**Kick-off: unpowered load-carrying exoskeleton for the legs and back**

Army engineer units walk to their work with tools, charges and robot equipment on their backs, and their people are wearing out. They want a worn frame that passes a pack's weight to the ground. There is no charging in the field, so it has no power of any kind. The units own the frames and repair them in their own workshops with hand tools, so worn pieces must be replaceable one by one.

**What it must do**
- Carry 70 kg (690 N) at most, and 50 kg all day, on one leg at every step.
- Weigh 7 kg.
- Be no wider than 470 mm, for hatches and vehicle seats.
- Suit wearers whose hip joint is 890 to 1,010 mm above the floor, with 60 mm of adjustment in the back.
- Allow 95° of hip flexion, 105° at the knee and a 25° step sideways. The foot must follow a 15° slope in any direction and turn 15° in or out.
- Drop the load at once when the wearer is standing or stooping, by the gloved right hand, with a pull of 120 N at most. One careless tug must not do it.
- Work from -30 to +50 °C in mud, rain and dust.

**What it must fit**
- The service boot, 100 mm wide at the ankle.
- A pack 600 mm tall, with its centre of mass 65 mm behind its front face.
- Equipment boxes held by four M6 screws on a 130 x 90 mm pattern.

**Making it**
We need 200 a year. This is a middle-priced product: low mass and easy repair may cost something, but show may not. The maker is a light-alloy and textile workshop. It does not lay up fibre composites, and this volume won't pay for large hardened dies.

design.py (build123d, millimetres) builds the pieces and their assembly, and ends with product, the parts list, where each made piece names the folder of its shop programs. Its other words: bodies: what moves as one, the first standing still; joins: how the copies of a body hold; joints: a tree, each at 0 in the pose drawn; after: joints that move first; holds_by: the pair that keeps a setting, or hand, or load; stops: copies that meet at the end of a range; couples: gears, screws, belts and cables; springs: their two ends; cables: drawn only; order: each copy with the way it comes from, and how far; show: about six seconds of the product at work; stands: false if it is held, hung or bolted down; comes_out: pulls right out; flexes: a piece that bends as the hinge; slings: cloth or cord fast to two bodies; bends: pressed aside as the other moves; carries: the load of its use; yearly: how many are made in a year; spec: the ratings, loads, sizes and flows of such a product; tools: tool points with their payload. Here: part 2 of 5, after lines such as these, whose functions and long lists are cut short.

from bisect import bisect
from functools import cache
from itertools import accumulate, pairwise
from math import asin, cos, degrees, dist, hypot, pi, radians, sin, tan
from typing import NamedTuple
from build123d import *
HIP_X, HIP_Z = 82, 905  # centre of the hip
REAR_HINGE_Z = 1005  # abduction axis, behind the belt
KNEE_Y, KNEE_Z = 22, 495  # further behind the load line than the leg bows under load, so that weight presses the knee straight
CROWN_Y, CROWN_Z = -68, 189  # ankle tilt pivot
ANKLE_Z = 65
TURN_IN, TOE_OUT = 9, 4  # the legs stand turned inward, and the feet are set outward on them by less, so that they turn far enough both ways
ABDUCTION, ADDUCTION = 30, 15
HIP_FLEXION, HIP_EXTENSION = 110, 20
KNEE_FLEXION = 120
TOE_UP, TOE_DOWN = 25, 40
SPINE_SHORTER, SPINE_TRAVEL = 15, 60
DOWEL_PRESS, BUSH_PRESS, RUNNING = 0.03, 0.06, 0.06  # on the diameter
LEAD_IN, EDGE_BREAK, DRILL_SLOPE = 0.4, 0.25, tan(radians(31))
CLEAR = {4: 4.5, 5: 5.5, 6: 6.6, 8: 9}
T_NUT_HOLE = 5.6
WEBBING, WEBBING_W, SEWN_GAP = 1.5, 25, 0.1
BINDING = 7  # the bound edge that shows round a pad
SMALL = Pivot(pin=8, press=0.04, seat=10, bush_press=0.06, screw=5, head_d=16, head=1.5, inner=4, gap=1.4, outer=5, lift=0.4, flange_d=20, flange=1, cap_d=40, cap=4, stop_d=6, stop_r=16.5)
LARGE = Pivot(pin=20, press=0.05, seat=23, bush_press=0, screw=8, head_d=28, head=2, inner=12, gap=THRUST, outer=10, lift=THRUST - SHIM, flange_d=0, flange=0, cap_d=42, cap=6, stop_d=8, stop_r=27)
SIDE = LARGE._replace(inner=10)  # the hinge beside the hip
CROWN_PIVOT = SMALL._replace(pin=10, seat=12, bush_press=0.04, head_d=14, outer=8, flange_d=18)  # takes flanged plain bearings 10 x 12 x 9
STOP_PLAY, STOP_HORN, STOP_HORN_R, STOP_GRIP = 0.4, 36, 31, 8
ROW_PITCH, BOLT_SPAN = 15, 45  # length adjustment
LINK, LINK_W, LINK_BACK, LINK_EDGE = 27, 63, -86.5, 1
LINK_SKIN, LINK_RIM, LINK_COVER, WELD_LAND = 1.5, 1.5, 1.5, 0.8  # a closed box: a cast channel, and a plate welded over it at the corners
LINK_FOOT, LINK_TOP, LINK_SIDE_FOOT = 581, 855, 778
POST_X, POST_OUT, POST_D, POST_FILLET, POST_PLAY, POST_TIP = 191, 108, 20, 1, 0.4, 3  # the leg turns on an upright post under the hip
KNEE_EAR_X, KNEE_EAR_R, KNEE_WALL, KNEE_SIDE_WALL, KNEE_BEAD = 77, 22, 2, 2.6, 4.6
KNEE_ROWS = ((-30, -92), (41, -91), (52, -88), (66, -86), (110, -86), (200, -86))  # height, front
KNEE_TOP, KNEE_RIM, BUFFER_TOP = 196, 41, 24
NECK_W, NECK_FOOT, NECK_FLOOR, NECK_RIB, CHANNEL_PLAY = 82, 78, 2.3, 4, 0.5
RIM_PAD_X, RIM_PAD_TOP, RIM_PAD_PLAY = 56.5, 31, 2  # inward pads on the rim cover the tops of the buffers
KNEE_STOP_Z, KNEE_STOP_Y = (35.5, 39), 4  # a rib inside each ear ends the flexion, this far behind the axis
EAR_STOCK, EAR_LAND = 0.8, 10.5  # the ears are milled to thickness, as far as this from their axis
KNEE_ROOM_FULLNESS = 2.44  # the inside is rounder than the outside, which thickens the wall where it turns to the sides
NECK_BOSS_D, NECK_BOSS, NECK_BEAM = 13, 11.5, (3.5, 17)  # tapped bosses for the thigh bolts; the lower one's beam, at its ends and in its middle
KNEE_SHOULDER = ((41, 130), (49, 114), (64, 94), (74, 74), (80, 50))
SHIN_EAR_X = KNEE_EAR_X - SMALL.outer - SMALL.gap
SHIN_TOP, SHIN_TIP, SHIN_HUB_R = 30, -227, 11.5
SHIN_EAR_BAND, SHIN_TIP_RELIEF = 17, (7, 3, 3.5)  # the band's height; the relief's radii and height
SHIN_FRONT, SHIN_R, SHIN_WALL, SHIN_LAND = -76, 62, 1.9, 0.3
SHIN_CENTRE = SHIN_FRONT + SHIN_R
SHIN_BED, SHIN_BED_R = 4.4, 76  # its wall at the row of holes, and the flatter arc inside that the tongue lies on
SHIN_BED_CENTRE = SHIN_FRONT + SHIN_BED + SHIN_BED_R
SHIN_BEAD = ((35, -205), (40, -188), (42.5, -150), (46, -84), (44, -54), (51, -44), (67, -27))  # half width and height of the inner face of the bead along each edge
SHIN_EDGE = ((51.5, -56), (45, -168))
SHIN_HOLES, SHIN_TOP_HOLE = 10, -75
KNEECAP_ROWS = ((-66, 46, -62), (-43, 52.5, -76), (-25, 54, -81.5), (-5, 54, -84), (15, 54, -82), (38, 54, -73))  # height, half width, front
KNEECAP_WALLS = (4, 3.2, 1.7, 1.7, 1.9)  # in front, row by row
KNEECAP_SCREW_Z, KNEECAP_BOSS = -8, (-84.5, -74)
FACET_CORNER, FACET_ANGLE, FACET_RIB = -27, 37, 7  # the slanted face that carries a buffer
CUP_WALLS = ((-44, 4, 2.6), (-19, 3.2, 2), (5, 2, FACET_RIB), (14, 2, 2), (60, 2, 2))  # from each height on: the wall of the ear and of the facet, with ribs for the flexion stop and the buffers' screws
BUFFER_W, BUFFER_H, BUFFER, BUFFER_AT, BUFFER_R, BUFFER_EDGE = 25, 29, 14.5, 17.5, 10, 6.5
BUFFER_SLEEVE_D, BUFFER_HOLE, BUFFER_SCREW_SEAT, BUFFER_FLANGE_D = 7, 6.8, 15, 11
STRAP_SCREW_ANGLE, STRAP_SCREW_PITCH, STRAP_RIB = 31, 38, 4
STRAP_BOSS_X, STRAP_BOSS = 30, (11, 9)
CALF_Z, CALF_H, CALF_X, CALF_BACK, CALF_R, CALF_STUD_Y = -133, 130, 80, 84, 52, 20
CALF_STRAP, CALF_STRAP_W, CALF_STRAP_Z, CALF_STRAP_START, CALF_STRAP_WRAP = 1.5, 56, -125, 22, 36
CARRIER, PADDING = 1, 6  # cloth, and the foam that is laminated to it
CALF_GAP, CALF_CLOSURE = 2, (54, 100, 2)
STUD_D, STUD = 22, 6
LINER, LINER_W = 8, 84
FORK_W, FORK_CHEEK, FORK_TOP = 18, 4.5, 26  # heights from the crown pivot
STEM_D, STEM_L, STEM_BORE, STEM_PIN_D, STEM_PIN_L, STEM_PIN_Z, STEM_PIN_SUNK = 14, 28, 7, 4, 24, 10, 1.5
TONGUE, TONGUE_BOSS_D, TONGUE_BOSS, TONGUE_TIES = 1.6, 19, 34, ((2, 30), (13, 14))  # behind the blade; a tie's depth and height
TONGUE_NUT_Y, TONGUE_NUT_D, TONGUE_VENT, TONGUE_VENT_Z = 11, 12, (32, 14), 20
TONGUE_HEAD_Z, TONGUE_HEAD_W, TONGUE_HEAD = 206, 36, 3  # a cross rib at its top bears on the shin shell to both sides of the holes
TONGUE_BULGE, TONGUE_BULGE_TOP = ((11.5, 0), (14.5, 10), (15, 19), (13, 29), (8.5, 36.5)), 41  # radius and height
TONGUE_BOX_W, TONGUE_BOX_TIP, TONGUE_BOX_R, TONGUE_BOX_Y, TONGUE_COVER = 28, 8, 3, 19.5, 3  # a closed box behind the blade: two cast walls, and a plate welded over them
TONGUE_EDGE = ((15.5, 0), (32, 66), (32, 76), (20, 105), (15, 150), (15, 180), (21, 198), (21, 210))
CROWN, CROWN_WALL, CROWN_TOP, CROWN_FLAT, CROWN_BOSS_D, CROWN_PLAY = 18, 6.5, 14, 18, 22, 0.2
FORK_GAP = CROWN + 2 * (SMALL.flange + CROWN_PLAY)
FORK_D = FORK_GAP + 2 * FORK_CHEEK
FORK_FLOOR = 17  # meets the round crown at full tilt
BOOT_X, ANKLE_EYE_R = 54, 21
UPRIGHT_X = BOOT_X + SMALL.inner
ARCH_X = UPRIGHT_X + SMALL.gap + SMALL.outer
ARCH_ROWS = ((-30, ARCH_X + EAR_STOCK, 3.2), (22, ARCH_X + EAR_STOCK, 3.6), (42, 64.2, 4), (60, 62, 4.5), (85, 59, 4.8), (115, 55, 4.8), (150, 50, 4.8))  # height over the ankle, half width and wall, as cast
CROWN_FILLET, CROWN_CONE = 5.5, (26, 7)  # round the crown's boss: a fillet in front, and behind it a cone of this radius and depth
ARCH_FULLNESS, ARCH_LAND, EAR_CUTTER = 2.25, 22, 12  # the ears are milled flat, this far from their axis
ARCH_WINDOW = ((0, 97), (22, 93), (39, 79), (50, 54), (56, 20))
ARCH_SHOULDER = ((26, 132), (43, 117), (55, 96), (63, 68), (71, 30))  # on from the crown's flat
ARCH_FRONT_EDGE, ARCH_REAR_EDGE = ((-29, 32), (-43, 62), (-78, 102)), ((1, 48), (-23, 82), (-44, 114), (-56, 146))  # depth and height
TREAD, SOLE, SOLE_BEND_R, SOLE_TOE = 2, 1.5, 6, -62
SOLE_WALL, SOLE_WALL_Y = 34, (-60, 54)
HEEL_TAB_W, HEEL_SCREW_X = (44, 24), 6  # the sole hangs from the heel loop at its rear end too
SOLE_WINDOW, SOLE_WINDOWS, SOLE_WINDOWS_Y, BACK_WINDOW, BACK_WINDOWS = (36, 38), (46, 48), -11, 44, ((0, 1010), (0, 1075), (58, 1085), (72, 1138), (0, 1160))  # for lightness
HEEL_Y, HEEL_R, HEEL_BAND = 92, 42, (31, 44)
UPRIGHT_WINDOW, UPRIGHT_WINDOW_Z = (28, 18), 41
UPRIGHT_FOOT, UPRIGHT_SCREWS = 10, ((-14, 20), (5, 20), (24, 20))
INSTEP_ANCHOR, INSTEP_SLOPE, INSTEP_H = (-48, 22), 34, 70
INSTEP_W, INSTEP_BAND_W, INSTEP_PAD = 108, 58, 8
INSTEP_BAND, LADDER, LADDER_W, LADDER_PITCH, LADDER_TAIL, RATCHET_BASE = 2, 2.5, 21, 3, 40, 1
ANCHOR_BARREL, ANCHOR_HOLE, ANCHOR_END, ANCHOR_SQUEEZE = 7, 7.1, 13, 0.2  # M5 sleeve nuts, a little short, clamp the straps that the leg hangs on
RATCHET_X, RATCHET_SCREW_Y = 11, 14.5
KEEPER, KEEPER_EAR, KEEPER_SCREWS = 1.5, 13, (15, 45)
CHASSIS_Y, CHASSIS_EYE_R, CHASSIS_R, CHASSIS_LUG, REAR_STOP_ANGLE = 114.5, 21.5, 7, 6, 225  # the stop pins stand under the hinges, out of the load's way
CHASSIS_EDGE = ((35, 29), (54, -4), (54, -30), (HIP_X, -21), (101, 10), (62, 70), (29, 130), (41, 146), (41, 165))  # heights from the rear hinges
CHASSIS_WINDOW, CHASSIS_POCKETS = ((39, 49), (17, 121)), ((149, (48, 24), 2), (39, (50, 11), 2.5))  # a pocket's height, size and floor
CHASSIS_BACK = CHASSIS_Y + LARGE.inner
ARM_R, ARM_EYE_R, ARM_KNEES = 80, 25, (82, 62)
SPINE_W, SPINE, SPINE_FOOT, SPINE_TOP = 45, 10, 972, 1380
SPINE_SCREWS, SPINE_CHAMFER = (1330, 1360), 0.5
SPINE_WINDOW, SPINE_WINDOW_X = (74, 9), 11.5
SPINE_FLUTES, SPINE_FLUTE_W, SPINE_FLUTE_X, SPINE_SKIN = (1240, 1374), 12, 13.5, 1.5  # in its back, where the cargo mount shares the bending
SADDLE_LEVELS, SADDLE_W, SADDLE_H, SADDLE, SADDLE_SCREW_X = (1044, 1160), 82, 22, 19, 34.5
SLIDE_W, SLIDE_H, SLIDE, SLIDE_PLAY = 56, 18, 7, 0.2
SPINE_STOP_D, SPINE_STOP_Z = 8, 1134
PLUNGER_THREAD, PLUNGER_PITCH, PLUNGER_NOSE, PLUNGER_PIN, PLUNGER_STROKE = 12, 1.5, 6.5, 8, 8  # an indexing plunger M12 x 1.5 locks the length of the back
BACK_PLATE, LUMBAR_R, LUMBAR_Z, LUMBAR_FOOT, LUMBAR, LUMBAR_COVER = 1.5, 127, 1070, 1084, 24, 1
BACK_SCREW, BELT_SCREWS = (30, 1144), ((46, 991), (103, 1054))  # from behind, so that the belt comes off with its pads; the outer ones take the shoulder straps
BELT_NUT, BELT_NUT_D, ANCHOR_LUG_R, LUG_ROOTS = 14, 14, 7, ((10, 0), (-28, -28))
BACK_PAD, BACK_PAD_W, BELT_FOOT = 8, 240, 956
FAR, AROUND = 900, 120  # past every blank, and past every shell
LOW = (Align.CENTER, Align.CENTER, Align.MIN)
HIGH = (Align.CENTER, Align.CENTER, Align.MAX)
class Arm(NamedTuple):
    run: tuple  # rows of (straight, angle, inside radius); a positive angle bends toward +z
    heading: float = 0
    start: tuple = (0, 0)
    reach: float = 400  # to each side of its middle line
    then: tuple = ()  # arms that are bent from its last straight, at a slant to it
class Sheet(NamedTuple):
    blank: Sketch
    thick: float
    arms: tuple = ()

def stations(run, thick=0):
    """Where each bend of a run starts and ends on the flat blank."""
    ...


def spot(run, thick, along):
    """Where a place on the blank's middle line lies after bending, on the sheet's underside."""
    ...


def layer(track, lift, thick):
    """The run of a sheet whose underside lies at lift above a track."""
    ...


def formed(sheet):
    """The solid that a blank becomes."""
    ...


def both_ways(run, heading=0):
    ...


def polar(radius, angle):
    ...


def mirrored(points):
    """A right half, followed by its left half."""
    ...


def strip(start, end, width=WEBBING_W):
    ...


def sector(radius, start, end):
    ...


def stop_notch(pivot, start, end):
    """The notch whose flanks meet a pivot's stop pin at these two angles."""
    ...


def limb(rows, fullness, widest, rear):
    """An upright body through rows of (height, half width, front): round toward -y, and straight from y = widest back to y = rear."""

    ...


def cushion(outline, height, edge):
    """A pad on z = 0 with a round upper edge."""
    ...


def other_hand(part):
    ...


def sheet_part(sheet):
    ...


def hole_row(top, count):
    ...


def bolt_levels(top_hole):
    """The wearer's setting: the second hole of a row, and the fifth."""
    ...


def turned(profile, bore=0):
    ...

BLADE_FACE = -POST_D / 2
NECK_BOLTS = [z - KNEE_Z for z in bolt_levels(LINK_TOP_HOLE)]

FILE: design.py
@cache
def knee_shell_skin():
    with BuildPart() as skin:
        add(limb([(z, KNEE_EAR_X, front) for z, front in KNEE_ROWS], 2.5, -10, 50))
        with BuildSketch(Plane.XY.offset(NECK_FOOT + 8)) as neck:  # the ribs beside the channel
            with Locations((0, LINK_BACK - NECK_RIB + 10)):
                RectangleRounded(NECK_W, 20, 4)
        with BuildSketch(Plane.XY.offset(NECK_FOOT - 12)) as fade:
            with Locations((0, LINK_BACK + 20)):
                RectangleRounded(NECK_W, 20, 4)
        ribs = loft(mode=Mode.PRIVATE)
        add(ribs)
        extrude(ribs.faces().sort_by(Axis.Z)[-1], amount=KNEE_TOP - NECK_FOOT)
        with BuildSketch(Plane.XZ):
            with BuildLine():
                shoulder = Spline(*KNEE_SHOULDER, tangents=((0, -1), (0.1, -1)))
                FilletPolyline(shoulder @ 0, (NECK_W / 2, KNEE_TOP), (0, KNEE_TOP), radius=5)
                Polyline(shoulder @ 1, (KNEE_SHOULDER[-1][0], -AROUND), (0, -AROUND))
                mirror(about=Plane.YZ)
            make_face()
        extrude(amount=AROUND, both=True, mode=Mode.INTERSECT)
        with Locations((0, LINK_BACK, LINK_FOOT - ROW_PITCH - KNEE_Z - 1)):  # channel for the thigh link, as far as its shortest setting
            Box(LINK_W + 2 * CHANNEL_PLAY, 20, 2 * AROUND, align=(Align.CENTER, Align.MAX, Align.MIN), mode=Mode.SUBTRACT)
        with BuildSketch(Plane.YZ):  # the rim, which rests on the buffers, and the front of the ears
            with BuildLine():
                rim = Spline((-AROUND, KNEE_RIM), (-88, KNEE_RIM), (-72, KNEE_RIM - 5), (-56, BUFFER_TOP), tangents=((1, 0), (1, -0.8)))
                ear = FilletPolyline(rim @ 1, (KNEE_Y - KNEE_EAR_R, BUFFER_TOP), (KNEE_Y - KNEE_EAR_R, 0), radius=KNEE_EAR_R)
                CenterArc((KNEE_Y, 0), KNEE_EAR_R, 180, 90)
                Polyline((KNEE_Y, -KNEE_EAR_R), (AROUND, -KNEE_EAR_R), (AROUND, -AROUND), (-AROUND, -AROUND), rim @ 0)
            make_face()
        extrude(amount=AROUND, both=True, mode=Mode.SUBTRACT)
    return skin.part


@cache
def knee_shell_room():
    rows = [(z, KNEE_EAR_X - KNEE_SIDE_WALL, front + KNEE_WALL) for z, front in KNEE_ROWS]
    with BuildPart() as room:
        add(limb([(-AROUND / 2, *rows[0][1:]), *rows[1:-1], (KNEE_TOP + 30, *rows[-1][1:])], KNEE_ROOM_FULLNESS, -10, 60))
        with Locations(mirrored([(KNEE_EAR_X, KNEE_Y + EAR_LAND)])):  # a pad inside each ear makes it as thick as the bush is long
            Box(2 * SMALL.outer, AROUND / 2, 2 * EAR_LAND, align=(Align.CENTER, Align.MAX, Align.CENTER), mode=Mode.SUBTRACT)
        with BuildSketch(Plane.XY.offset(NECK_FOOT + 12)):  # the channel's floor is even from rib to rib
            with Locations((0, LINK_BACK + NECK_FLOOR)):
                RectangleRounded(NECK_W - 2 * KNEE_BEAD - 1, 30, 4, align=(Align.CENTER, Align.MIN))
        extrude(amount=AROUND)
        with BuildSketch(Plane.XY.offset(BUFFER_TOP)):  # pads over the buffers
            inner = FACET_CORNER - (SHIN_EAR_X - RIM_PAD_X) / tan(radians(FACET_ANGLE)) - RIM_PAD_PLAY / sin(radians(FACET_ANGLE))
            Polygon((RIM_PAD_X, inner), (RIM_PAD_X, -AROUND), (KNEE_EAR_X, -AROUND), (KNEE_EAR_X, inner + (KNEE_EAR_X - RIM_PAD_X) / tan(radians(FACET_ANGLE))), align=None)
            mirror(about=Plane.YZ)
        extrude(amount=RIM_PAD_TOP - BUFFER_TOP, mode=Mode.SUBTRACT)
        with Locations([(x, KNEE_Y + KNEE_STOP_Y, KNEE_STOP_Z[0]) for x in (-KNEE_EAR_X, KNEE_EAR_X)]):  # ribs that the shin's ears stop on
            Box(2 * (KNEE_EAR_X - SHIN_EAR_X + SMALL.inner), AROUND, KNEE_STOP_Z[1] - KNEE_STOP_Z[0], align=(Align.CENTER, Align.MAX, Align.MIN), mode=Mode.SUBTRACT)
        with BuildSketch(Plane.XZ):  # a flange turned back along neck and shoulders
            with BuildLine():
                bead = Spline(*((x - KNEE_BEAD, z - 2) for x, z in KNEE_SHOULDER), tangents=((0, -1), (0.1, -1)))
                Polyline(bead @ 0, ((bead @ 0).X, KNEE_TOP + 10), (AROUND, KNEE_TOP + 10), (AROUND, (bead @ 1).Y), bead @ 1)
            make_face()
            mirror(about=Plane.YZ)
        extrude(amount=AROUND, both=True, mode=Mode.SUBTRACT)
        with BuildSketch(Plane.YZ):  # rear edge
            with BuildLine():
                ear = CenterArc((KNEE_Y, 0), KNEE_EAR_R, -80, 100)
                edge = Spline(ear @ 1, (19, 46), (-26, 72), (-52, 100), (-66, 135), tangents=(ear % 1, (-0.22, 1)))
                Polyline(edge @ 1, (-80, KNEE_TOP + 5), (-80, KNEE_TOP + 30), (AROUND, KNEE_TOP + 30), (AROUND, -AROUND / 2), ((ear @ 0).X - 4, -AROUND / 2), ((ear @ 0).X - 4, -KNEE_EAR_R - 1), ear @ 0)
            make_face()
        extrude(amount=AROUND, both=True)
        with BuildSketch(Plane.XZ.offset(-LINK_BACK - NECK_BOSS)):  # bosses for the bolts; a beam leads the lower one's pull into both flanges
            with Locations([(0, z) for z in NECK_BOLTS]):
                Circle(NECK_BOSS_D / 2)
            end, middle = NECK_BEAM
            Polygon(*mirrored([(x, NECK_BOLTS[1] + half) for x, half in ((0, -middle / 2), (NECK_W / 2, -end / 2), (NECK_W / 2, end / 2), (0, middle / 2))]), align=None)
        extrude(amount=2 * NECK_BOSS, mode=Mode.SUBTRACT)
    return room.part


def side_spots(x, y=0, z=0):
    """On the two outer faces of a piece that is symmetric about x = 0, looking outward."""
    return [Location(Plane((side * x, y, z), x_dir=(0, 0, 1), z_dir=(side, 0, 0))) for side in (1, -1)]


def front_spot(y, z):
    return Location(Plane((0, y, z), x_dir=(1, 0, 0), z_dir=(0, -1, 0)))


def make_knee_shell():
    with BuildPart() as shell:
        add(knee_shell_skin())
        add(knee_shell_room(), mode=Mode.SUBTRACT)
        with Locations(side_spots(KNEE_EAR_X, KNEE_Y)):
            Hole(SMALL.seat / 2, 10)
        with Locations([front_spot(LINK_BACK, z) for z in NECK_BOLTS]):
            Hole(6 / 2, 2 * NECK_BOSS)
    return shell.part


def cup_section(side, facet, front, rear):
    """The shin shell's plan at the knee: straight ears, and a slanted facet ahead of each."""
    corner = FACET_CORNER + (facet - side * cos(radians(FACET_ANGLE))) / sin(radians(FACET_ANGLE))
    x = SHIN_EAR_X - side
    with BuildSketch() as plan:
        Polygon(*mirrored([(x + (front - corner) * tan(radians(FACET_ANGLE)), front), (x, corner), (x, rear)]), align=None)
        fillet(plan.vertices().group_by(Axis.Y)[1], 20 - side)
    return plan.sketch


FACET = Location(Plane((SHIN_EAR_X, FACET_CORNER, 0), x_dir=(0, 0, 1), z_dir=(*polar(1, -FACET_ANGLE), 0)))
BUFFER_SPOT = FACET * Pos(BUFFER_TOP - BUFFER_H / 2, BUFFER_AT, 0)
STRAP_LEVELS = [CALF_STRAP_Z + k * STRAP_SCREW_PITCH for k in (-0.5, 0.5, 1.5)]  # the top pair is spare


def strap_screw_spot(z, side=1):
    return Pos(0, SHIN_CENTRE, 0) * Rot(0, 0, side * STRAP_SCREW_ANGLE) * front_spot(-SHIN_R, z)


def opposite(place):
    """The place across x = 0 for a piece that is symmetric about its own y = 0, or for its other hand."""
    plane = Plane(place)
    return Location(Plane(*((-v.X, v.Y, v.Z) for v in (plane.origin, plane.x_dir, plane.z_dir))))


def both(*places):
    """These places on the left side, and then on the right."""
    return [*places, *map(opposite, places)]


@cache
def shin_shell_skin():
    (waist_x, waist_z), (low_x, low_z) = SHIN_EDGE
    with BuildPart() as skin:
        with BuildSketch(Plane.XY.offset(SHIN_TIP)):  # the guard, with a land for the bolts
            with Locations((0, SHIN_CENTRE)):
                Circle(SHIN_R)
                Rectangle(2 * SHIN_R, SHIN_R - SHIN_LAND, align=(Align.CENTER, Align.MAX), mode=Mode.INTERSECT)
        extrude(amount=-SHIN_TIP - 30)
        add(limb(KNEECAP_ROWS, 2.7, -40, 0))
        extrude(Pos(0, 0, waist_z + 7) * cup_section(0, 0, -56, 56), amount=AROUND)
        with Locations(front_spot(KNEECAP_BOSS[0], KNEECAP_SCREW_Z)):
            Cylinder(7.5, 5, align=HIGH)
        with BuildSketch(Plane.XZ):
            with BuildLine():
                edge = Line((waist_x, waist_z + 6), (low_x, low_z))
                Spline(edge @ 1, (33, SHIN_TIP + 15), (0, SHIN_TIP), tangents=(edge % 1, (-1, 0)))
                ear = Spline(edge @ 0, (66, -36), (73, -18), tangents=((1, 0.7), (0.1, 1)))
                Polyline(ear @ 1, (73, SHIN_TOP), (0, SHIN_TOP))
                mirror(about=Plane.YZ)
            make_face()
        extrude(amount=AROUND, both=True, mode=Mode.INTERSECT)
    return skin.part


def strap_bosses():
    """Inside the shin shell, they take the strap screws"""
    with BuildPart() as bosses:
        with BuildSketch(Plane.XZ):
            with Locations(mirrored([(STRAP_BOSS_X, z) for z in STRAP_LEVELS])):
                SlotOverall(*STRAP_BOSS)
        extrude(amount=AROUND)
        with Locations((0, SHIN_CENTRE)):
            Cylinder(SHIN_R - SHIN_WALL - STRAP_RIB, -SHIN_TIP, align=HIGH, mode=Mode.SUBTRACT)
    return bosses.part


@cache
def shin_shell_room():
    stop = Pos(KNEE_Y, 0) * Rot(0, 0, 90 - KNEE_FLEXION)  # the step that meets the upper shell's rib at full flexion
    root, tip = ((stop * Pos(r, -KNEE_STOP_Y)).position for r in (4, KNEE_STOP_Z[1] + 1))
    with BuildPart() as room:
        with BuildSketch(Plane.XY.offset(SHIN_TIP - 30)):
            with Locations((0, SHIN_BED_CENTRE)):
                Circle(SHIN_BED_R)
            with Locations((0, SHIN_CENTRE)):
                Circle(SHIN_R - SHIN_WALL, mode=Mode.INTERSECT)
        extrude(amount=-SHIN_TIP + 5)
        add(strap_bosses(), mode=Mode.SUBTRACT)
        add(limb([(z + 1, half - SHIN_WALL, front + wall) for (z, half, front), wall in zip(KNEECAP_ROWS, KNEECAP_WALLS)] + [(60, 51, -58)], 2.7, -40, 10))
        for (z, side, facet), (top, _, _) in pairwise(CUP_WALLS):
            extrude(Pos(0, 0, z) * cup_section(side, facet, -52, 66), amount=top - z)
        with BuildSketch(Plane.XZ.offset(-SHIN_CENTRE / 2)):  # a bead inside each edge takes the thrust round the waist
            Polygon(*SHIN_BEAD, (AROUND, SHIN_BEAD[-1][1]), (AROUND, SHIN_BEAD[0][1]), align=None)
            mirror(about=Plane.YZ)
        extrude(amount=AROUND, dir=(0, -1, 0), mode=Mode.SUBTRACT)
        with Locations([(x, KNEE_Y - EAR_LAND, 0) for x in (-SHIN_EAR_X, SHIN_EAR_X)]):  # a thicker band along each ear holds the pin; ahead of the hub it keeps its stock
            Box(2 * SMALL.inner, AROUND, SHIN_EAR_BAND, align=(Align.CENTER, Align.MIN, Align.CENTER), mode=Mode.SUBTRACT)
            Box(2 * (SMALL.inner + EAR_STOCK), 55, SHIN_EAR_BAND, align=(Align.CENTER, Align.MAX, Align.CENTER), mode=Mode.SUBTRACT)
        with Locations((0, CROWN_Y, SHIN_TIP)):  # clears the tongue's bulge at the shortest setting
            Cone(*SHIN_TIP_RELIEF, align=LOW)
        with Locations(front_spot(KNEECAP_BOSS[1], KNEECAP_SCREW_Z)):
            Cylinder(6, 9, align=LOW, mode=Mode.SUBTRACT)
        with BuildSketch(Plane.YZ):  # rear edge
            with BuildLine():
                FilletPolyline(tip, (KNEE_Y + 28, -31), (-18, -31), (-45.5, -52), (-54, -170), (-54, -184), (-63, -207), (-63, SHIN_TIP - 30), radius=14)
                Polyline((-63, SHIN_TIP - 30), (AROUND, SHIN_TIP - 30), (AROUND, 60), (-22, 60), (-22, SHIN_TOP), (KNEE_Y, SHIN_HUB_R - 0.2), root, tip)
            make_face()
            with Locations((KNEE_Y, 0)):
                Circle(SHIN_HUB_R, mode=Mode.SUBTRACT)
        extrude(amount=AROUND, both=True)
    return room.part


def make_shin_shell():
    with BuildPart() as shell:
        add(shin_shell_skin())
        add(shin_shell_room(), mode=Mode.SUBTRACT)
        with Locations(side_spots(SHIN_EAR_X, KNEE_Y)):
            Hole(SMALL.pin / 2, 10)
        with Locations([front_spot(SHIN_FRONT, z) for z in hole_row(SHIN_TOP_HOLE, SHIN_HOLES)]):
            Hole(CLEAR[6] / 2, 10)
        with Locations(front_spot(KNEECAP_BOSS[0], KNEECAP_SCREW_Z)):
            Hole(CLEAR[4] / 2, 15)
        with Locations(both(BUFFER_SPOT, *map(strap_screw_spot, STRAP_LEVELS))):
            Hole(4 / 2, 12)
    return shell.part


def make_knee_buffer():
    """x is up; the upper shell's rim lands on its top."""
    with BuildSketch() as outline:
        RectangleRounded(BUFFER_H, BUFFER_W, BUFFER_R)
    with BuildPart() as buffer:
        add(cushion(outline.sketch, BUFFER, BUFFER_EDGE))
        Hole(BUFFER_HOLE / 2)
    return buffer.part


KNEE_LINER_RUN = ((10, -36, 40),)
KNEE_LINER_SPAN = (-30, 58)


def knee_liner_sheet():
    with BuildSketch() as blank:
        with Locations((0, sum(KNEE_LINER_SPAN) / 2)):
            RectangleRounded(LINER_W + 8, KNEE_LINER_SPAN[1] - KNEE_LINER_SPAN[0], 7)
        Circle(6 / 2, mode=Mode.SUBTRACT)
    return Sheet(blank.sketch, LINER, both_ways(KNEE_LINER_RUN))


def make_knee_liner():
    return sheet_part(knee_liner_sheet())


TONGUE_BACK_R = SHIN_BED_R - TONGUE
SHIN_LINER_RUN = ((TONGUE_BOX_W / 2 - WELD_LAND, -30, 36),)


def shin_liner_sheet():
    with BuildSketch() as blank:
        RectangleRounded(70, 140, 4)
    return Sheet(blank.sketch, LINER, both_ways(SHIN_LINER_RUN))


def make_shin_liner():
    return sheet_part(shin_liner_sheet())


# the calf strap lies on the shell, leaves it along a tangent, and turns onto the side of the calf pad
CALF_STRAP_TURN = 90 - CALF_STRAP_START - CALF_STRAP_WRAP
CALF_STRAP_TURN_R = 20
LEAVES_AT = polar(SHIN_R, CALF_STRAP_START + CALF_STRAP_WRAP - 90)
CALF_STRAP_SPAN = (CALF_X - LEAVES_AT[0] - CALF_STRAP_TURN_R * (1 - cos(radians(CALF_STRAP_TURN)))) / sin(radians(CALF_STRAP_TURN))
CALF_STRAP_LANDS = SHIN_CENTRE + LEAVES_AT[1] + CALF_STRAP_SPAN * cos(radians(CALF_STRAP_TURN)) + CALF_STRAP_TURN_R * sin(radians(CALF_STRAP_TURN))
CALF_STRAP_RUN = ((3, -CALF_STRAP_WRAP, SHIN_R), (CALF_STRAP_SPAN, -CALF_STRAP_TURN, CALF_STRAP_TURN_R))


def calf_strap_sheet():
    marks = stations(CALF_STRAP_RUN, CALF_STRAP)
    stud = marks[-1] + CALF_STUD_Y - CALF_STRAP_LANDS
    with BuildSketch() as blank:
        Polygon((0, -CALF_STRAP_W / 2), (marks[1] + 4, -CALF_STRAP_W / 2), (stud + 14, -20), (stud + 14, 20), (marks[1] + 4, CALF_STRAP_W / 2), (0, CALF_STRAP_W / 2), align=None)
        fillet(blank.vertices().group_by(Axis.X)[0], 2.5)
        fillet(blank.vertices().group_by(Axis.X)[-1], 14)
        with Locations((stud, 0)):
            Circle(T_NUT_HOLE / 2, mode=Mode.SUBTRACT)
    return Sheet(blank.sketch, CALF_STRAP, (Arm(CALF_STRAP_RUN),))


STRAP_SCREW_ALONG = CALF_STRAP_RUN[0][0] + radians(STRAP_SCREW_ANGLE - CALF_STRAP_START) * (SHIN_R + CALF_STRAP / 2)


def make_calf_strap():
    with BuildPart() as strap:
        add(formed(calf_strap_sheet()))
        with Locations([spot(CALF_STRAP_RUN, CALF_STRAP, STRAP_SCREW_ALONG) * Pos(0, side * STRAP_SCREW_PITCH / 2, CALF_STRAP) for side in (-1, 1)]):
            Hole(CLEAR[4] / 2, 2 * CALF_STRAP)
    return strap.part


CALF_TRACK = ((CALF_X - CALF_R, -90, CALF_R),)
CALF_SIDE = 26  # straight part at each side


def calf_pad_sheet(lift, thick, inset):
    """One half of the cuff, which opens behind the calf"""
    run = layer(CALF_TRACK, lift, thick)
    turned_at = stations(run, thick)[-1]
    with BuildSketch() as blank:
        add(strip(CALF_GAP / 2, turned_at + CALF_SIDE - inset, CALF_H - 2 * inset))
        fillet(blank.vertices().group_by(Axis.X)[-1], 20 - inset)
        if not inset:
            with Locations((turned_at + CALF_BACK - CALF_R - CALF_STUD_Y, 0)):
                with GridLocations(0, 2 * (CALF_STRAP_Z - CALF_Z), 1, 2):
                    Circle(T_NUT_HOLE / 2, mode=Mode.SUBTRACT)
    return Sheet(blank.sketch, thick, (Arm(run),))


def calf_closure_sheet():
    """Hook tape, sewn to one half of the cuff; it grips the pile of the other."""
    with BuildSketch() as blank:
        RectangleRounded(*CALF_CLOSURE[:2], 6)
    return Sheet(blank.sketch, CALF_CLOSURE[2])


def make_calf_closure():
    return sheet_part(calf_closure_sheet())


def calf_carrier_sheet():
    return calf_pad_sheet(-CARRIER, CARRIER, 0)


def calf_padding_sheet():
    return calf_pad_sheet(-CARRIER - PADDING, PADDING, BINDING)


def make_calf_carrier():
    return sheet_part(calf_carrier_sheet())


def make_calf_padding():
    return sheet_part(calf_padding_sheet())


STUD_PROFILE = [(STUD_D / 2 - 1, 0), (STUD_D / 2, 1), (STUD_D / 2, STUD - 2), (STUD_D / 2 - 2, STUD)]


def make_calf_stud():
    return turned(STUD_PROFILE, CLEAR[4])


# ================================================================ ankle
TONGUE_Z = CROWN_Z + FORK_TOP
SOCKET_DEPTH, STEM_R = STEM_L + 1, (STEM_D - RUNNING / 2) / 2


def tongue_bolt_spots(y):
    return [front_spot(y, KNEE_Z + z - TONGUE_Z) for z in bolt_levels(SHIN_TOP_HOLE)]


STEM_PIN_SPOT = front_spot(-TONGUE_BULGE[1][0], STEM_PIN_Z)

@cache
def shin_tongue_skin():
    """The origin is the mouth of the socket."""
    with BuildPart() as skin:
        with BuildSketch():
            with Locations((0, SHIN_BED_CENTRE - CROWN_Y)):
                Circle(SHIN_BED_R)
                Rectangle(2 * AROUND, AROUND, align=(Align.CENTER, Align.MAX), mode=Mode.INTERSECT)
        extrude(amount=TONGUE_EDGE[-1][1])
        with BuildSketch(Plane.XZ) as outline:
            Polygon(*mirrored(TONGUE_EDGE), align=None)
            fillet(outline.vertices().filter_by_position(Axis.Y, 20, TONGUE_HEAD_Z), 12)
            fillet([v for end in (0, -1) for v in outline.vertices().group_by(Axis.Y)[end]], 4)
        extrude(amount=AROUND, both=True, mode=Mode.INTERSECT)
        with BuildSketch(Plane.XZ):  # the round bulge that holds the socket
            with BuildLine():
                bulge = Spline(*TONGUE_BULGE, (0, TONGUE_BULGE_TOP))
                Polyline(bulge @ 1, (0, 0), bulge @ 0)
            make_face()
        revolve(axis=Axis.Z)
    return skin.part


def tongue_box_outline(inset):
    """From the front. It narrows above the lower bolt, where the shin shell takes over the bending"""
    lower = tongue_bolt_spots(0)[1].position.Z
    with BuildSketch() as outline:
        Polygon(*mirrored([(TONGUE_BOX_W / 2, 0), (TONGUE_BOX_W / 2, lower), (TONGUE_BOX_TIP / 2, TONGUE_HEAD_Z + TONGUE)]), align=None)
        fillet(outline.vertices(), TONGUE_BOX_R)
        if inset:
            offset(amount=-inset)
    return outline.sketch


@cache
def shin_tongue_room():
    upper, lower = tongue_bolt_spots(TONGUE_NUT_Y)
    with BuildPart() as room:
        with BuildSketch(Plane.XY.offset(-30)):
            with Locations((0, SHIN_BED_CENTRE - CROWN_Y)):
                Circle(TONGUE_BACK_R)
        extrude(amount=TONGUE_EDGE[-1][1] + 60)
        with BuildSketch(Plane.XZ.offset(-TONGUE_BOX_Y)):  # walls of the box
            add(tongue_box_outline(0))
            add(tongue_box_outline(TONGUE), mode=Mode.SUBTRACT)
        extrude(amount=30, mode=Mode.SUBTRACT)
        with BuildSketch(Plane.XZ.offset(-TONGUE_NUT_Y)):  # the upper bolt's boss reaches from wall to wall
            add(tongue_box_outline(TONGUE / 2))
            with Locations((0, upper.position.Z)):
                Rectangle(TONGUE_BOX_W, TONGUE_NUT_D, mode=Mode.INTERSECT)
        extrude(amount=30, mode=Mode.SUBTRACT)
        with Locations(lower):  # the lower bolt's boss, and a web that leads its pull into the walls
            Cylinder(TONGUE_NUT_D / 2, 30, align=LOW, mode=Mode.SUBTRACT)
            Box(TONGUE_BOX_W - TONGUE, 2 * TONGUE, 30, align=LOW, mode=Mode.SUBTRACT)
        with BuildSketch(Plane.XY.offset(TONGUE_HEAD_Z - TONGUE_HEAD)):  # the cross rib
            Polygon(*mirrored([(TONGUE_HEAD_W / 2, -TONGUE_BOX_Y), (TONGUE_HEAD_W / 2, TONGUE_HEAD), (TONGUE, TONGUE_BOX_Y - TONGUE_HEAD)]), align=None)
        extrude(amount=TONGUE_HEAD, mode=Mode.SUBTRACT)
        with Locations((0, 0, WELD_LAND)):
            Cylinder(TONGUE_BOSS_D / 2, TONGUE_BOSS, align=LOW, mode=Mode.SUBTRACT)  # the back of the socket for the fork's stem
            for y, height in TONGUE_TIES:  # tied to both walls, and furthest back at its mouth, where the stem presses on it
                with Locations((0, y)):
                    Box(TONGUE_BOX_W - TONGUE, 30, height, align=(Align.CENTER, Align.MAX, Align.MIN), mode=Mode.SUBTRACT)
    return room.part


def make_shin_tongue():
    with BuildPart() as tongue:
        add(shin_tongue_skin())
        add(shin_tongue_room(), mode=Mode.SUBTRACT)
        with Locations(Rot(180, 0, 0)):
            CounterSinkHole(STEM_D / 2, STEM_D / 2 + LEAD_IN, depth=SOCKET_DEPTH, counter_sink_angle=90)
        with Locations(STEM_PIN_SPOT):
            Hole(STEM_PIN_D / 2)
        with Locations(tongue_bolt_spots(0)):
            Hole(6 / 2)
    return tongue.part


def tongue_cover_sheet():
    with BuildSketch() as blank:
        add(tongue_box_outline(WELD_LAND))
        with Locations((0, TONGUE_VENT_Z)):  # it vents and drains the box, and lets a drift reach the stem pin
            SlotOverall(*TONGUE_VENT, rotation=90, mode=Mode.SUBTRACT)
    return Sheet(blank.sketch, TONGUE_COVER)


def make_tongue_cover():
    return sheet_part(tongue_cover_sheet())


FORK_PIN_SPOT = Pos(0, 0, FORK_TOP + STEM_PIN_Z) * Rot(0, 0, -TOE_OUT) * front_spot(-STEM_R, 0)  # its slant sets the foot's toe-out


@cache
def make_left_ankle_fork():
    """The origin is on the tilt axis. The floor of the slot is the stop of the tilt."""
    with BuildPart() as fork:
        with BuildSketch(Plane.XZ):
            Circle(FORK_W / 2)
            Rectangle(FORK_W, FORK_TOP, align=(Align.CENTER, Align.MIN))
            Circle(CROWN_PIVOT.pin / 2, mode=Mode.SUBTRACT)
        extrude(amount=FORK_D / 2, both=True)
        with Locations((0, 0, FORK_FLOOR)):
            Box(2 * FORK_W, FORK_GAP, 2 * FORK_TOP, align=HIGH, mode=Mode.SUBTRACT)
        with Locations((0, 0, FORK_TOP)):  # the stem
            add(turned([(STEM_R, 0), (STEM_R, STEM_L - 1), (STEM_R - 1, STEM_L)]))
        with Locations((0, 0, FORK_TOP + STEM_L)):
            Hole(STEM_BORE / 2)
        with Locations(FORK_PIN_SPOT):
            Hole(STEM_PIN_D / 2)
    return fork.part


def make_right_ankle_fork():
    return other_hand(make_left_ankle_fork())


CROWN_RISE = CROWN_Z - ANKLE_Z
ARCH_CUTS = (ARCH_X + EAR_CUTTER / 2, ARCH_X - SMALL.outer - EAR_CUTTER / 2)


@cache
def ankle_arch_skin():
    """A round hoop over the instep. The origin is the middle of the ankle's axis."""
    with BuildPart() as skin:
        add(limb([(z, half, CROWN_Y - CROWN_WALL / 2) for z, half, _ in ARCH_ROWS], ARCH_FULLNESS, -16, 40))
        with Locations(front_spot(CROWN_Y, CROWN_RISE)):
            Cylinder(CROWN_BOSS_D / 2, CROWN / 2, align=LOW)
        fillet(skin.edges(Select.NEW), CROWN_FILLET)
        with BuildSketch(Plane.XZ):
            with BuildLine():
                shoulder = Spline((CROWN_FLAT / 2, CROWN_RISE + CROWN_TOP), *ARCH_SHOULDER, tangents=((1, -0.15), (0.2, -1)))
                window = Spline(*ARCH_WINDOW, tangents=((1, 0), (0.1, -1)))
                Line((0, CROWN_RISE + CROWN_TOP), shoulder @ 0)
                Polyline(shoulder @ 1, ((shoulder @ 1).X, -40), ((window @ 1).X, -40), window @ 1)
                mirror(about=Plane.YZ)
            make_face()
        extrude(amount=AROUND, both=True, mode=Mode.INTERSECT)
        with BuildSketch(Plane.YZ):  # front edge of the legs
            with BuildLine():
                eye = CenterArc((0, 0), ANKLE_EYE_R, 195, 75)
                edge = Spline(eye @ 0, *ARCH_FRONT_EDGE, tangents=(-(eye % 0), (-1, 1)))
                Polyline(edge @ 1, (-AROUND, (edge @ 1).Y), (-AROUND, -50), (ANKLE_EYE_R, -50), eye @ 1)
            make_face()
        extrude(amount=AROUND, both=True, mode=Mode.SUBTRACT)
    return skin.part


@cache
def ankle_arch_room():
    rows = [(z, half - wall, CROWN_Y + CROWN_WALL / 2) for z, half, wall in ARCH_ROWS]
    with BuildPart() as room:
        add(limb([(-50, *rows[0][1:]), *rows[1:-1], (170, *rows[-1][1:])], ARCH_FULLNESS, -16, 50))
        with Locations(front_spot(CROWN_Y, CROWN_RISE)):
            Cylinder(CROWN_BOSS_D / 2, CROWN / 2, align=HIGH, mode=Mode.SUBTRACT)
            Cone(CROWN_BOSS_D / 2, *CROWN_CONE, align=HIGH, mode=Mode.SUBTRACT)
        with Locations([(x, EAR_LAND, -EAR_LAND) for x in (-ARCH_X, ARCH_X)]):  # a pad inside each ear holds the bush and the stop pin
            Box(2 * (SMALL.outer + EAR_STOCK), AROUND / 2, EAR_LAND + ARCH_LAND, align=(Align.CENTER, Align.MAX, Align.MIN), mode=Mode.SUBTRACT)
        with BuildSketch(Plane.YZ):  # rear edge of the legs
            with BuildLine():
                eye = CenterArc((0, 0), ANKLE_EYE_R, -90, 110)
                edge = Spline(eye @ 1, *ARCH_REAR_EDGE, tangents=(eye % 1, (-0.3, 1)))
                Polyline(edge @ 1, ((edge @ 1).X, 180), (AROUND, 180), (AROUND, -60), (0, -60), eye @ 0)
            make_face()
        extrude(amount=AROUND, both=True)
    return room.part


def make_ankle_arch():
    with BuildPart() as arch:
        add(ankle_arch_skin())
        add(ankle_arch_room(), mode=Mode.SUBTRACT)
        with BuildSketch(Plane.XZ):  # both faces of the ears are milled
            with Locations(mirrored([(x, 0) for x in ARCH_CUTS])):
                SlotCenterToCenter(2 * ARCH_LAND, EAR_CUTTER, rotation=90)
        extrude(amount=AROUND, both=True, mode=Mode.SUBTRACT)
        with Locations(side_spots(ARCH_X)):
            Hole(SMALL.seat / 2, 10)
            with Locations((SMALL.stop_r, 0)):
                Hole(SMALL.stop_seat / 2, 10)
        with Locations(front_spot(CROWN_Y, CROWN_RISE)):
            Hole(CROWN_PIVOT.seat / 2, CROWN)
    return arch.part


# ================================================================ foot
HEEL_RUN = ((BOOT_X - HEEL_R, -90, HEEL_R),)
HEEL_EYE = stations(HEEL_RUN, SMALL.inner)[-1] + HEEL_Y - HEEL_R  # the ankle's axis, on the blank


def heel_loop_sheet():
    """One band round the heel, with an upright for the ankle pivot at each end"""
    (low, high), front = HEEL_BAND, HEEL_EYE + ANKLE_EYE_R
    with BuildSketch() as blank:
        Polygon((0, low), (HEEL_EYE - 42, low), (HEEL_EYE - 30, UPRIGHT_FOOT), (front, UPRIGHT_FOOT), (front, ANKLE_Z), (HEEL_EYE - ANKLE_EYE_R, ANKLE_Z), (HEEL_EYE - ANKLE_EYE_R, high), (0, high), align=None)
        fillet([v for v in blank.vertices() if v.X > 1 and v.Y < ANKLE_Z - 1], 7)
        with Locations((HEEL_EYE, ANKLE_Z)):
            Circle(ANKLE_EYE_R)
            add(stop_notch(SMALL, 90 - TOE_UP, 90 + TOE_DOWN), mode=Mode.SUBTRACT)
        with Locations((HEEL_EYE, UPRIGHT_WINDOW_Z)):
            SlotOverall(*UPRIGHT_WINDOW, mode=Mode.SUBTRACT)
        mirror(about=Plane.YZ)
    return Sheet(blank.sketch, SMALL.inner, both_ways(HEEL_RUN))


def heel_loop_spots(y, z):
    """On the outer faces of both uprights."""
    return [Pos(side * UPRIGHT_X, z, y - HEEL_Y) * Rot(0, side * 90, 0) for side in (1, -1)]


HEEL_SCREW_SPOTS = [Pos(side * HEEL_SCREW_X, sum(HEEL_BAND) / 2, SMALL.inner) for side in (-1, 1)]


def make_heel_loop():
    with BuildPart() as loop:
        add(formed(heel_loop_sheet()))
        with Locations(heel_loop_spots(0, ANKLE_Z)):
            Hole(SMALL.pin / 2, 2 * SMALL.inner)
        with Locations([place for y, z in UPRIGHT_SCREWS for place in heel_loop_spots(y, z)] + HEEL_SCREW_SPOTS):
            Hole(4 / 2, 2 * SMALL.inner)
    return loop.part


SOLE_RUN = ((UPRIGHT_X - SOLE_BEND_R, 90, SOLE_BEND_R),)
HEEL_TAB_RUN = ((HEEL_Y + SMALL.inner - SOLE_BEND_R, 90, SOLE_BEND_R),)
SOLE_X, SOLE_HEEL = UPRIGHT_X + SOLE, HEEL_TAB_RUN[0][0] - SOLE


def sole_outline(inset=0):
    """Its heel runs straight from each wall to the tab, so that no corner stands out unborne."""
    half = SOLE_RUN[0][0] - SOLE
    with BuildSketch() as sole:
        Polygon(*mirrored([(half, SOLE_TOE), (half, SOLE_WALL_Y[1] + 2 * SOLE), (HEEL_TAB_W[0] / 2, SOLE_HEEL)]), align=None)
        fillet(sole.vertices().group_by(Axis.Y)[0], 4)
        if inset:
            offset(amount=-inset)
    return sole.sketch


def sole_windows():
    """Through sole and tread, to let mud out"""
    with BuildSketch() as windows:
        with Locations((0, SOLE_WINDOWS_Y)):
            with GridLocations(*SOLE_WINDOWS, 2, 2):
                RectangleRounded(*SOLE_WINDOW, 8)
    return windows.sketch


def boot_platform_sheet():
    def up(z, run=SOLE_RUN):  # a height on a wall, on the blank
        return stations(run, SOLE)[-1] + z - TREAD - SOLE - SOLE_BEND_R

    sole, (root, tip), top = sole_outline(), HEEL_TAB_W, up(HEEL_BAND[1], HEEL_TAB_RUN)
    with BuildSketch() as blank:
        with Locations((0, sum(SOLE_WALL_Y) / 2)):
            RectangleRounded(2 * up(SOLE_WALL), SOLE_WALL_Y[1] - SOLE_WALL_Y[0], 10)
        Polygon(*mirrored([(root / 2, SOLE_HEEL), (root / 2, up(UPRIGHT_FOOT + 2, HEEL_TAB_RUN)), (tip / 2, top)]), align=None)
        add(sole)
        fillet(blank.vertices().group_by(Axis.Y)[-1], 4)
        fillet([blank.vertices().sort_by_distance(corner)[0] for corner in mirrored([(root / 2, SOLE_HEEL), (SOLE_RUN[0][0] - SOLE, SOLE_WALL_Y[1])])], SOLE - 0.1)
        add(sole_windows(), mode=Mode.SUBTRACT)
        with Locations(mirrored([(HEEL_SCREW_X, up(sum(HEEL_BAND) / 2, HEEL_TAB_RUN))])):
            Circle(CLEAR[4] / 2, mode=Mode.SUBTRACT)
        with Locations(mirrored([(up(z), y) for y, z in UPRIGHT_SCREWS])):
            Circle(CLEAR[4] / 2, mode=Mode.SUBTRACT)
        with Locations(mirrored([(up(INSTEP_ANCHOR[1]), INSTEP_ANCHOR[0])])):
            Circle(ANCHOR_HOLE / 2, mode=Mode.SUBTRACT)
    return Sheet(blank.sketch, SOLE, (*both_ways(SOLE_RUN), Arm(HEEL_TAB_RUN, 90, reach=root)))


def make_boot_platform():
    return sheet_part(boot_platform_sheet())


def tread_sheet():
    return Sheet(sole_outline(0.5) - sole_windows(), TREAD)


def make_tread():
    return sheet_part(tread_sheet())


def landing(track, reach):
    """The track with its last straight so long that it ends this far out, pointing down."""
    *first, (flat, angle, radius) = track
    short = reach - spot(track, 0, stations(track)[-1]).position.X
    return (*first, (flat + short / cos(radians(sum(row[1] for row in first))), angle, radius))


# the straps over the instep follow two tracks from the top of the pad, one to each wall of the platform
LADDER_LIFT = INSTEP_BAND + RATCHET_BASE
TAB_LIFT = LADDER_LIFT + LADDER
INSTEP_OUT = landing(((24, -15, 20), (28, -75, 5)), SOLE_X)
INSTEP_IN = landing(((5, -32, 55), (24, -58, 8)), SOLE_X - TAB_LIFT)
TAB_SCREW = 9  # along the slope of the inner track
KEEPER_SPOT = spot(INSTEP_OUT, 0, sum(stations(INSTEP_OUT)[1:3]) / 2)
TAB_SPOT = Rot(0, 0, 180) * spot(INSTEP_IN, 0, stations(INSTEP_IN)[1] + TAB_SCREW)


def anchor_along(run, thick, lift):
    """Where the platform's screw lies on a strap's blank."""
    end = stations(run, thick)[-1]
    return end + INSTEP_H + lift + spot(run, thick, end).position.Z


def instep_band_sheet():
    marks, anchor = stations(INSTEP_OUT, INSTEP_BAND), anchor_along(INSTEP_OUT, INSTEP_BAND, 0)
    half = INSTEP_BAND_W / 2
    with BuildSketch() as blank:
        Polygon((-30, -half), (marks[3] + 6, -half), (anchor + ANCHOR_END, -ANCHOR_END), (anchor + ANCHOR_END, ANCHOR_END), (marks[3] + 6, half), (-30, half), align=None)
        fillet(blank.vertices().group_by(Axis.X)[0], 18)
        fillet(blank.vertices().group_by(Axis.X)[-1], ANCHOR_END - 1)
        with Locations(((marks[1] + marks[2]) / 2, 0)):
            with GridLocations(*KEEPER_SCREWS, 2, 2):
                Circle(T_NUT_HOLE / 2, mode=Mode.SUBTRACT)
        with Locations((RATCHET_X, -RATCHET_SCREW_Y), (RATCHET_X, RATCHET_SCREW_Y)):
            Circle(CLEAR[4] / 2, mode=Mode.SUBTRACT)
        with Locations((anchor, 0)):
            Circle(ANCHOR_HOLE / 2, mode=Mode.SUBTRACT)
    return Sheet(blank.sketch, INSTEP_BAND, (Arm(INSTEP_OUT), Arm(((INSTEP_IN[0][0], -20, INSTEP_IN[0][2]),), 180)))


def make_instep_band():
    return sheet_part(instep_band_sheet())


TAB_RUN = layer(((INSTEP_IN[1][0] - TAB_SCREW, *INSTEP_IN[1][1:]),), TAB_LIFT, INSTEP_BAND)


def ladder_tab_sheet():
    """The origin is the screw that holds the ladder strap."""
    end = stations(TAB_RUN, INSTEP_BAND)[-1]
    anchor = end + INSTEP_H + (TAB_SPOT * Pos(0, 0, TAB_LIFT) * spot(TAB_RUN, INSTEP_BAND, end)).position.Z
    with BuildSketch() as blank:
        with Locations((anchor / 2, 0)):
            SlotCenterToCenter(anchor, 2 * ANCHOR_END)
        with Locations((0, 0), (anchor, 0)):
            Circle(ANCHOR_HOLE / 2, mode=Mode.SUBTRACT)
    return Sheet(blank.sketch, INSTEP_BAND, (Arm(TAB_RUN),))


def make_ladder_tab():
    return sheet_part(ladder_tab_sheet())


def instep_pad_sheet(lift, thick, inset):
    out, back = layer(INSTEP_OUT[:1], lift, thick), layer(INSTEP_IN[:1], lift, thick)
    bent = stations(out, thick)[-1]
    ends = -stations(back, thick)[-1] - 20 + inset, bent + 29 - inset
    with BuildSketch() as blank:
        with Locations((sum(ends) / 2, 0)):
            RectangleRounded(ends[1] - ends[0], INSTEP_W - 2 * inset, 19 - inset)
        if inset:  # room for the screws and nuts under the band
            with Locations((RATCHET_X, 0)):
                with GridLocations(0, 2 * RATCHET_SCREW_Y, 1, 2):
                    Circle(4.5, mode=Mode.SUBTRACT)
            with Locations((bent + INSTEP_OUT[1][0] / 2 + 5, 0)):
                with GridLocations(0, KEEPER_SCREWS[1], 1, 2):
                    SlotCenterToCenter(KEEPER_SCREWS[0] + 10, 12, mode=Mode.SUBTRACT)
    return Sheet(blank.sketch, thick, (Arm(out), Arm(back, 180)))


def instep_face_sheet():
    return instep_pad_sheet(-CARRIER, CARRIER, BINDING)


def instep_padding_sheet():
    return instep_pad_sheet(-CARRIER - INSTEP_PAD, INSTEP_PAD, 0)


def make_instep_face():
    return sheet_part(instep_face_sheet())


def make_instep_padding():
    return sheet_part(instep_padding_sheet())


KEEPER_RISE = LADDER_LIFT + LADDER + 0.5 - INSTEP_BAND
KEEPER_JOG = 45
KEEPER_RUN = ((LADDER_W / 2 + 0.5, -KEEPER_JOG, KEEPER), ((KEEPER_RISE - 3 * KEEPER * (1 - cos(radians(KEEPER_JOG)))) / sin(radians(KEEPER_JOG)), KEEPER_JOG, KEEPER))


def strap_keeper_sheet():
    """A bridge over the ladder strap's tail."""
    end = stations(KEEPER_RUN, KEEPER)[-1]
    screw = end + KEEPER_SCREWS[1] / 2 - spot(KEEPER_RUN, KEEPER, end).position.X
    with BuildSketch() as blank:
        Rectangle(KEEPER_SCREWS[0] + KEEPER_EAR, 2 * end + 2)
        with GridLocations(KEEPER_SCREWS[0], 0, 2, 1):  # an ear for each screw
            SlotCenterToCenter(2 * screw, KEEPER_EAR, rotation=90)
        with GridLocations(KEEPER_SCREWS[0], 2 * screw, 2, 2):
            Circle(T_NUT_HOLE / 2, mode=Mode.SUBTRACT)
    return Sheet(blank.sketch, KEEPER, both_ways(KEEPER_RUN, 90))


def make_strap_keeper():
    return sheet_part(strap_keeper_sheet())


# ================================================================ pelvis
ARM_X = POST_X + BLADE_FACE + SIDE.gap  # inner face of the pelvic arm, at the hip
ARM_Y = CHASSIS_BACK + LARGE.gap  # and at the rear hinge
ARM_RUN = ((ARM_X - ARM_R - HIP_X, 90, ARM_R),)
ARM_HIP = (stations(ARM_RUN, LARGE.outer)[-1] + ARM_Y - ARM_R, HIP_Z - REAR_HINGE_Z)
ARM_SLOPE = 41


def pelvic_arm_sheet():
    """From the rear hinge at the origin, round the pelvis and down to the hip."""
    over, under = (Vector(ARM_HIP) + Vector(polar(ARM_EYE_R, angle - ARM_SLOPE)) for angle in (90, -90))
    knees = [(p.X - (y - p.Y) / tan(radians(ARM_SLOPE)), y) for p, y in ((over, ARM_EYE_R), (under, -ARM_EYE_R))]
    with BuildSketch() as blank:
        with BuildLine():
            FilletPolyline((0, ARM_EYE_R), knees[0], over, radius=ARM_KNEES[0])
            CenterArc(ARM_HIP, ARM_EYE_R, 90 - ARM_SLOPE, -180)
            FilletPolyline((0, -ARM_EYE_R), knees[1], under, radius=ARM_KNEES[1])
            CenterArc((0, 0), ARM_EYE_R, 90, 180)
        make_face()
        for centre, start, end in (((0, 0), REAR_STOP_ANGLE - ABDUCTION, REAR_STOP_ANGLE + ADDUCTION), (ARM_HIP, 270 - HIP_EXTENSION, 270 + HIP_FLEXION)):
            with Locations(centre):  # two horns for each stop pin
                add(sector(STOP_HORN_R, start - STOP_HORN, end + STOP_HORN))
                add(stop_notch(LARGE, start, end), mode=Mode.SUBTRACT)
    return Sheet(blank.sketch, LARGE.outer, (Arm(ARM_RUN),))


def pelvic_arm_bores():
    return [spot(ARM_RUN, LARGE.outer, x) * Pos(0, y, 0) * Rot(180, 0, 0) for x, y in ((0, 0), ARM_HIP)]


@cache
def make_left_pelvic_arm():
    with BuildPart() as arm:
        add(formed(pelvic_arm_sheet()))
        with Locations(pelvic_arm_bores()):
            CounterSinkHole(LARGE.seat / 2, LARGE.seat / 2 + LEAD_IN, depth=2 * LARGE.outer, counter_sink_angle=90)
    return arm.part


def make_right_pelvic_arm():
    return other_hand(make_left_pelvic_arm())


def chassis_frame():
    """Two struts lead each hinge's twist straight up to the saddles."""
    with BuildSketch() as frame:
        Polygon(*mirrored(CHASSIS_EDGE), align=None)
        with GridLocations(2 * HIP_X, 0, 2, 1):
            Circle(CHASSIS_EYE_R)
        fillet([v for v in frame.vertices() if abs(v.X) < HIP_X - CHASSIS_EYE_R / 2], CHASSIS_R)
    return frame.sketch


def chassis_window():
    with BuildSketch() as window:
        Polygon(*mirrored(CHASSIS_WINDOW), align=None)
        fillet(window.vertices().group_by(Axis.Y)[-1], CHASSIS_R)
        fillet(window.vertices().group_by(Axis.Y)[0], 12)
    return window.sketch


CHASSIS_LUGS = [(Vector(side * x, z - REAR_HINGE_Z), Vector(side * u, v)) for (x, z), (u, v) in zip(BELT_SCREWS, LUG_ROOTS) for side in (-1, 1)]


def chassis_outline():
    """With thinner lugs for the belt and the lower shoulder straps."""
    frame = chassis_frame()
    with BuildSketch() as outline:
        add(frame)
        for eye, root in CHASSIS_LUGS:
            SlotCenterPoint(eye + root / 2, eye, 2 * ANCHOR_LUG_R)
        offset(amount=CHASSIS_R - 1.5)  # and back again, which rounds the lugs' roots
        offset(amount=1.5 - CHASSIS_R)
    return outline.sketch


def chassis_pockets():
    return [(Pos(0, level) * RectangleRounded(*size, 5), floor) for level, size, floor in CHASSIS_POCKETS]


REAR_STOP = Vector(HIP_X, 0) + Vector(polar(LARGE.stop_r, REAR_STOP_ANGLE))
CHASSIS_REAMED = [*((x, y, LARGE.pin) for x, y in mirrored([(HIP_X, 0)])), *((x, y, LARGE.stop_seat) for x, y in mirrored([(REAR_STOP.X, REAR_STOP.Y)])), (0, SPINE_STOP_Z - REAR_HINGE_Z, SPINE_STOP_D - DOWEL_PRESS)]
CHASSIS_TAPPED = [Pos(x, z - REAR_HINGE_Z, LARGE.inner) for x, z in mirrored([(SADDLE_SCREW_X, z) for z in SADDLE_LEVELS])]
BELT_STACK = BACK_PLATE + BACK_PAD + CARRIER
NUT_SEATS = [(*BACK_SCREW, 3), (*BELT_SCREWS[0], BELT_NUT - BELT_STACK - CARRIER), (*BELT_SCREWS[1], BELT_NUT - BELT_STACK - WEBBING)]  # the belt's nuts seat on the chassis, and leave the foam as it is
CHASSIS_BORED = [(Pos(side * x, z - REAR_HINGE_Z, LARGE.inner), seat) for x, z, seat in NUT_SEATS for side in (-1, 1)]


def make_waist_chassis():
    """Carries both rear hinges and the spine's guide; z = 0 is its back"""
    frame, outline, window, pockets = chassis_frame(), chassis_outline(), chassis_window(), chassis_pockets()
    with BuildPart() as chassis:
        extrude(frame, amount=LARGE.inner, dir=(0, 0, 1))
        extrude(Pos(0, 0, LARGE.inner - CHASSIS_LUG) * outline, amount=CHASSIS_LUG, dir=(0, 0, 1))
        extrude(window, amount=LARGE.inner, dir=(0, 0, 1), mode=Mode.SUBTRACT)
        for pocket, floor in pockets:
            extrude(Pos(0, 0, floor) * pocket, amount=LARGE.inner, mode=Mode.SUBTRACT)
        for x, y, d in CHASSIS_REAMED:
            with Locations((x, y, LARGE.inner)):
                CounterSinkHole(d / 2, d / 2 + LEAD_IN, counter_sink_angle=90)
        with Locations(CHASSIS_TAPPED):
            Hole(5 / 2)
        for place, seat in CHASSIS_BORED:
            with Locations(place):
                CounterBoreHole(CLEAR[4] / 2, T_NUT_HOLE / 2, seat)
    return chassis.part


SADDLE_SPOT_D, SADDLE_SPOT, SADDLE_CHANNEL = 10, 6.5, (SPINE_W + 2, 2 * SLIDE - 1)


def saddle_outlines():
    """The saddle, and its pocket for two liners."""
    with BuildSketch() as outline:
        RectangleRounded(SADDLE_W, SADDLE_H, 10.5)
    with BuildSketch() as pocket:
        RectangleRounded(SLIDE_W + SLIDE_PLAY, SLIDE_H + SLIDE_PLAY, 3.5)
    return outline.sketch, pocket.sketch


def make_spine_saddle():
    outline, pocket = saddle_outlines()
    with BuildPart() as saddle:
        extrude(outline, amount=-SADDLE)
        extrude(pocket, amount=-2 * SLIDE, mode=Mode.SUBTRACT)
        Box(SADDLE_CHANNEL[0], 2 * SADDLE_H, SADDLE_CHANNEL[1], align=HIGH, mode=Mode.SUBTRACT)
        with Locations(Pos(0, 0, -SADDLE) * Rot(180, 0, 0)):
            Hole(PLUNGER_THREAD / 2)
            with GridLocations(2 * SADDLE_SCREW_X, 0, 2, 1):
                CounterBoreHole(CLEAR[5] / 2, SADDLE_SPOT_D / 2, SADDLE_SPOT)
    return saddle.part


def slide_liner_outline():
    with BuildSketch() as outline:
        RectangleRounded(SLIDE_W, SLIDE_H, 3.5)
    return outline.sketch


SLIDE_CHANNEL, SLIDE_HOLE = (SPINE_W + 2 * SLIDE_PLAY, SPINE / 2 + SLIDE_PLAY), PLUNGER_THREAD + 0.5


def make_slide_liner():
    with BuildPart() as liner:
        extrude(slide_liner_outline(), amount=SLIDE)
        with Locations((0, 0, SLIDE)):
            Box(SLIDE_CHANNEL[0], 2 * SLIDE_H, SLIDE_CHANNEL[1], align=HIGH, mode=Mode.SUBTRACT)
            Hole(SLIDE_HOLE / 2)
    return liner.part


def spine_outline():
    with BuildSketch() as bar:
        Rectangle(SPINE_TOP - SPINE_FOOT, SPINE_W, align=(Align.MIN, Align.CENTER))
    return bar.sketch


def spine_slot():
    """Its ends meet the chassis' stop pin at the shortest and the longest setting"""
    with BuildSketch() as slot:
        with Locations((SPINE_STOP_Z + (SPINE_SHORTER - SPINE_TRAVEL) / 2 - SPINE_FOOT, 0)):
            SlotOverall(SPINE_SHORTER + SPINE_TRAVEL + SPINE_STOP_D + STOP_PLAY / 2, SPINE_STOP_D + 2 * STOP_PLAY)
    return slot.sketch


def spine_windows():
    with BuildSketch() as windows:
        with Locations([(SPINE_WINDOW[0] / 2 + 8, side * SPINE_WINDOW_X) for side in (-1, 1)]):
            SlotOverall(*SPINE_WINDOW)
    return windows.sketch


def spine_flutes():
    with BuildSketch() as flutes:
        with Locations([(sum(SPINE_FLUTES) / 2 - SPINE_FOOT, side * SPINE_FLUTE_X) for side in (-1, 1)]):
            SlotOverall(SPINE_FLUTES[1] - SPINE_FLUTES[0], SPINE_FLUTE_W)
    return flutes.sketch


SPINE_SETTINGS, SETTING_D = [(SADDLE_LEVELS[0] - lift - SPINE_FOOT, 0) for lift in range(-SPINE_SHORTER, SPINE_TRAVEL + 1, ROW_PITCH)], PLUNGER_PIN + 0.1


def make_spine_plate():
    """x is up, and z = 0 is its back."""
    with BuildPart() as spine:
        extrude(spine_outline(), amount=SPINE)
        chamfer(spine.edges().filter_by(Plane.XY), SPINE_CHAMFER)
        extrude(spine_slot(), amount=SPINE, mode=Mode.SUBTRACT)
        extrude(spine_windows(), amount=SPINE, mode=Mode.SUBTRACT)
        extrude(spine_flutes(), amount=SPINE - SPINE_SKIN, mode=Mode.SUBTRACT)
        with Locations(SPINE_SETTINGS):  # for the plunger, which passes the load on to the pelvis
            Hole(SETTING_D / 2)
        with Locations([(z - SPINE_FOOT, 0) for z in SPINE_SCREWS]):
            Hole(CLEAR[6] / 2)
    return spine.part
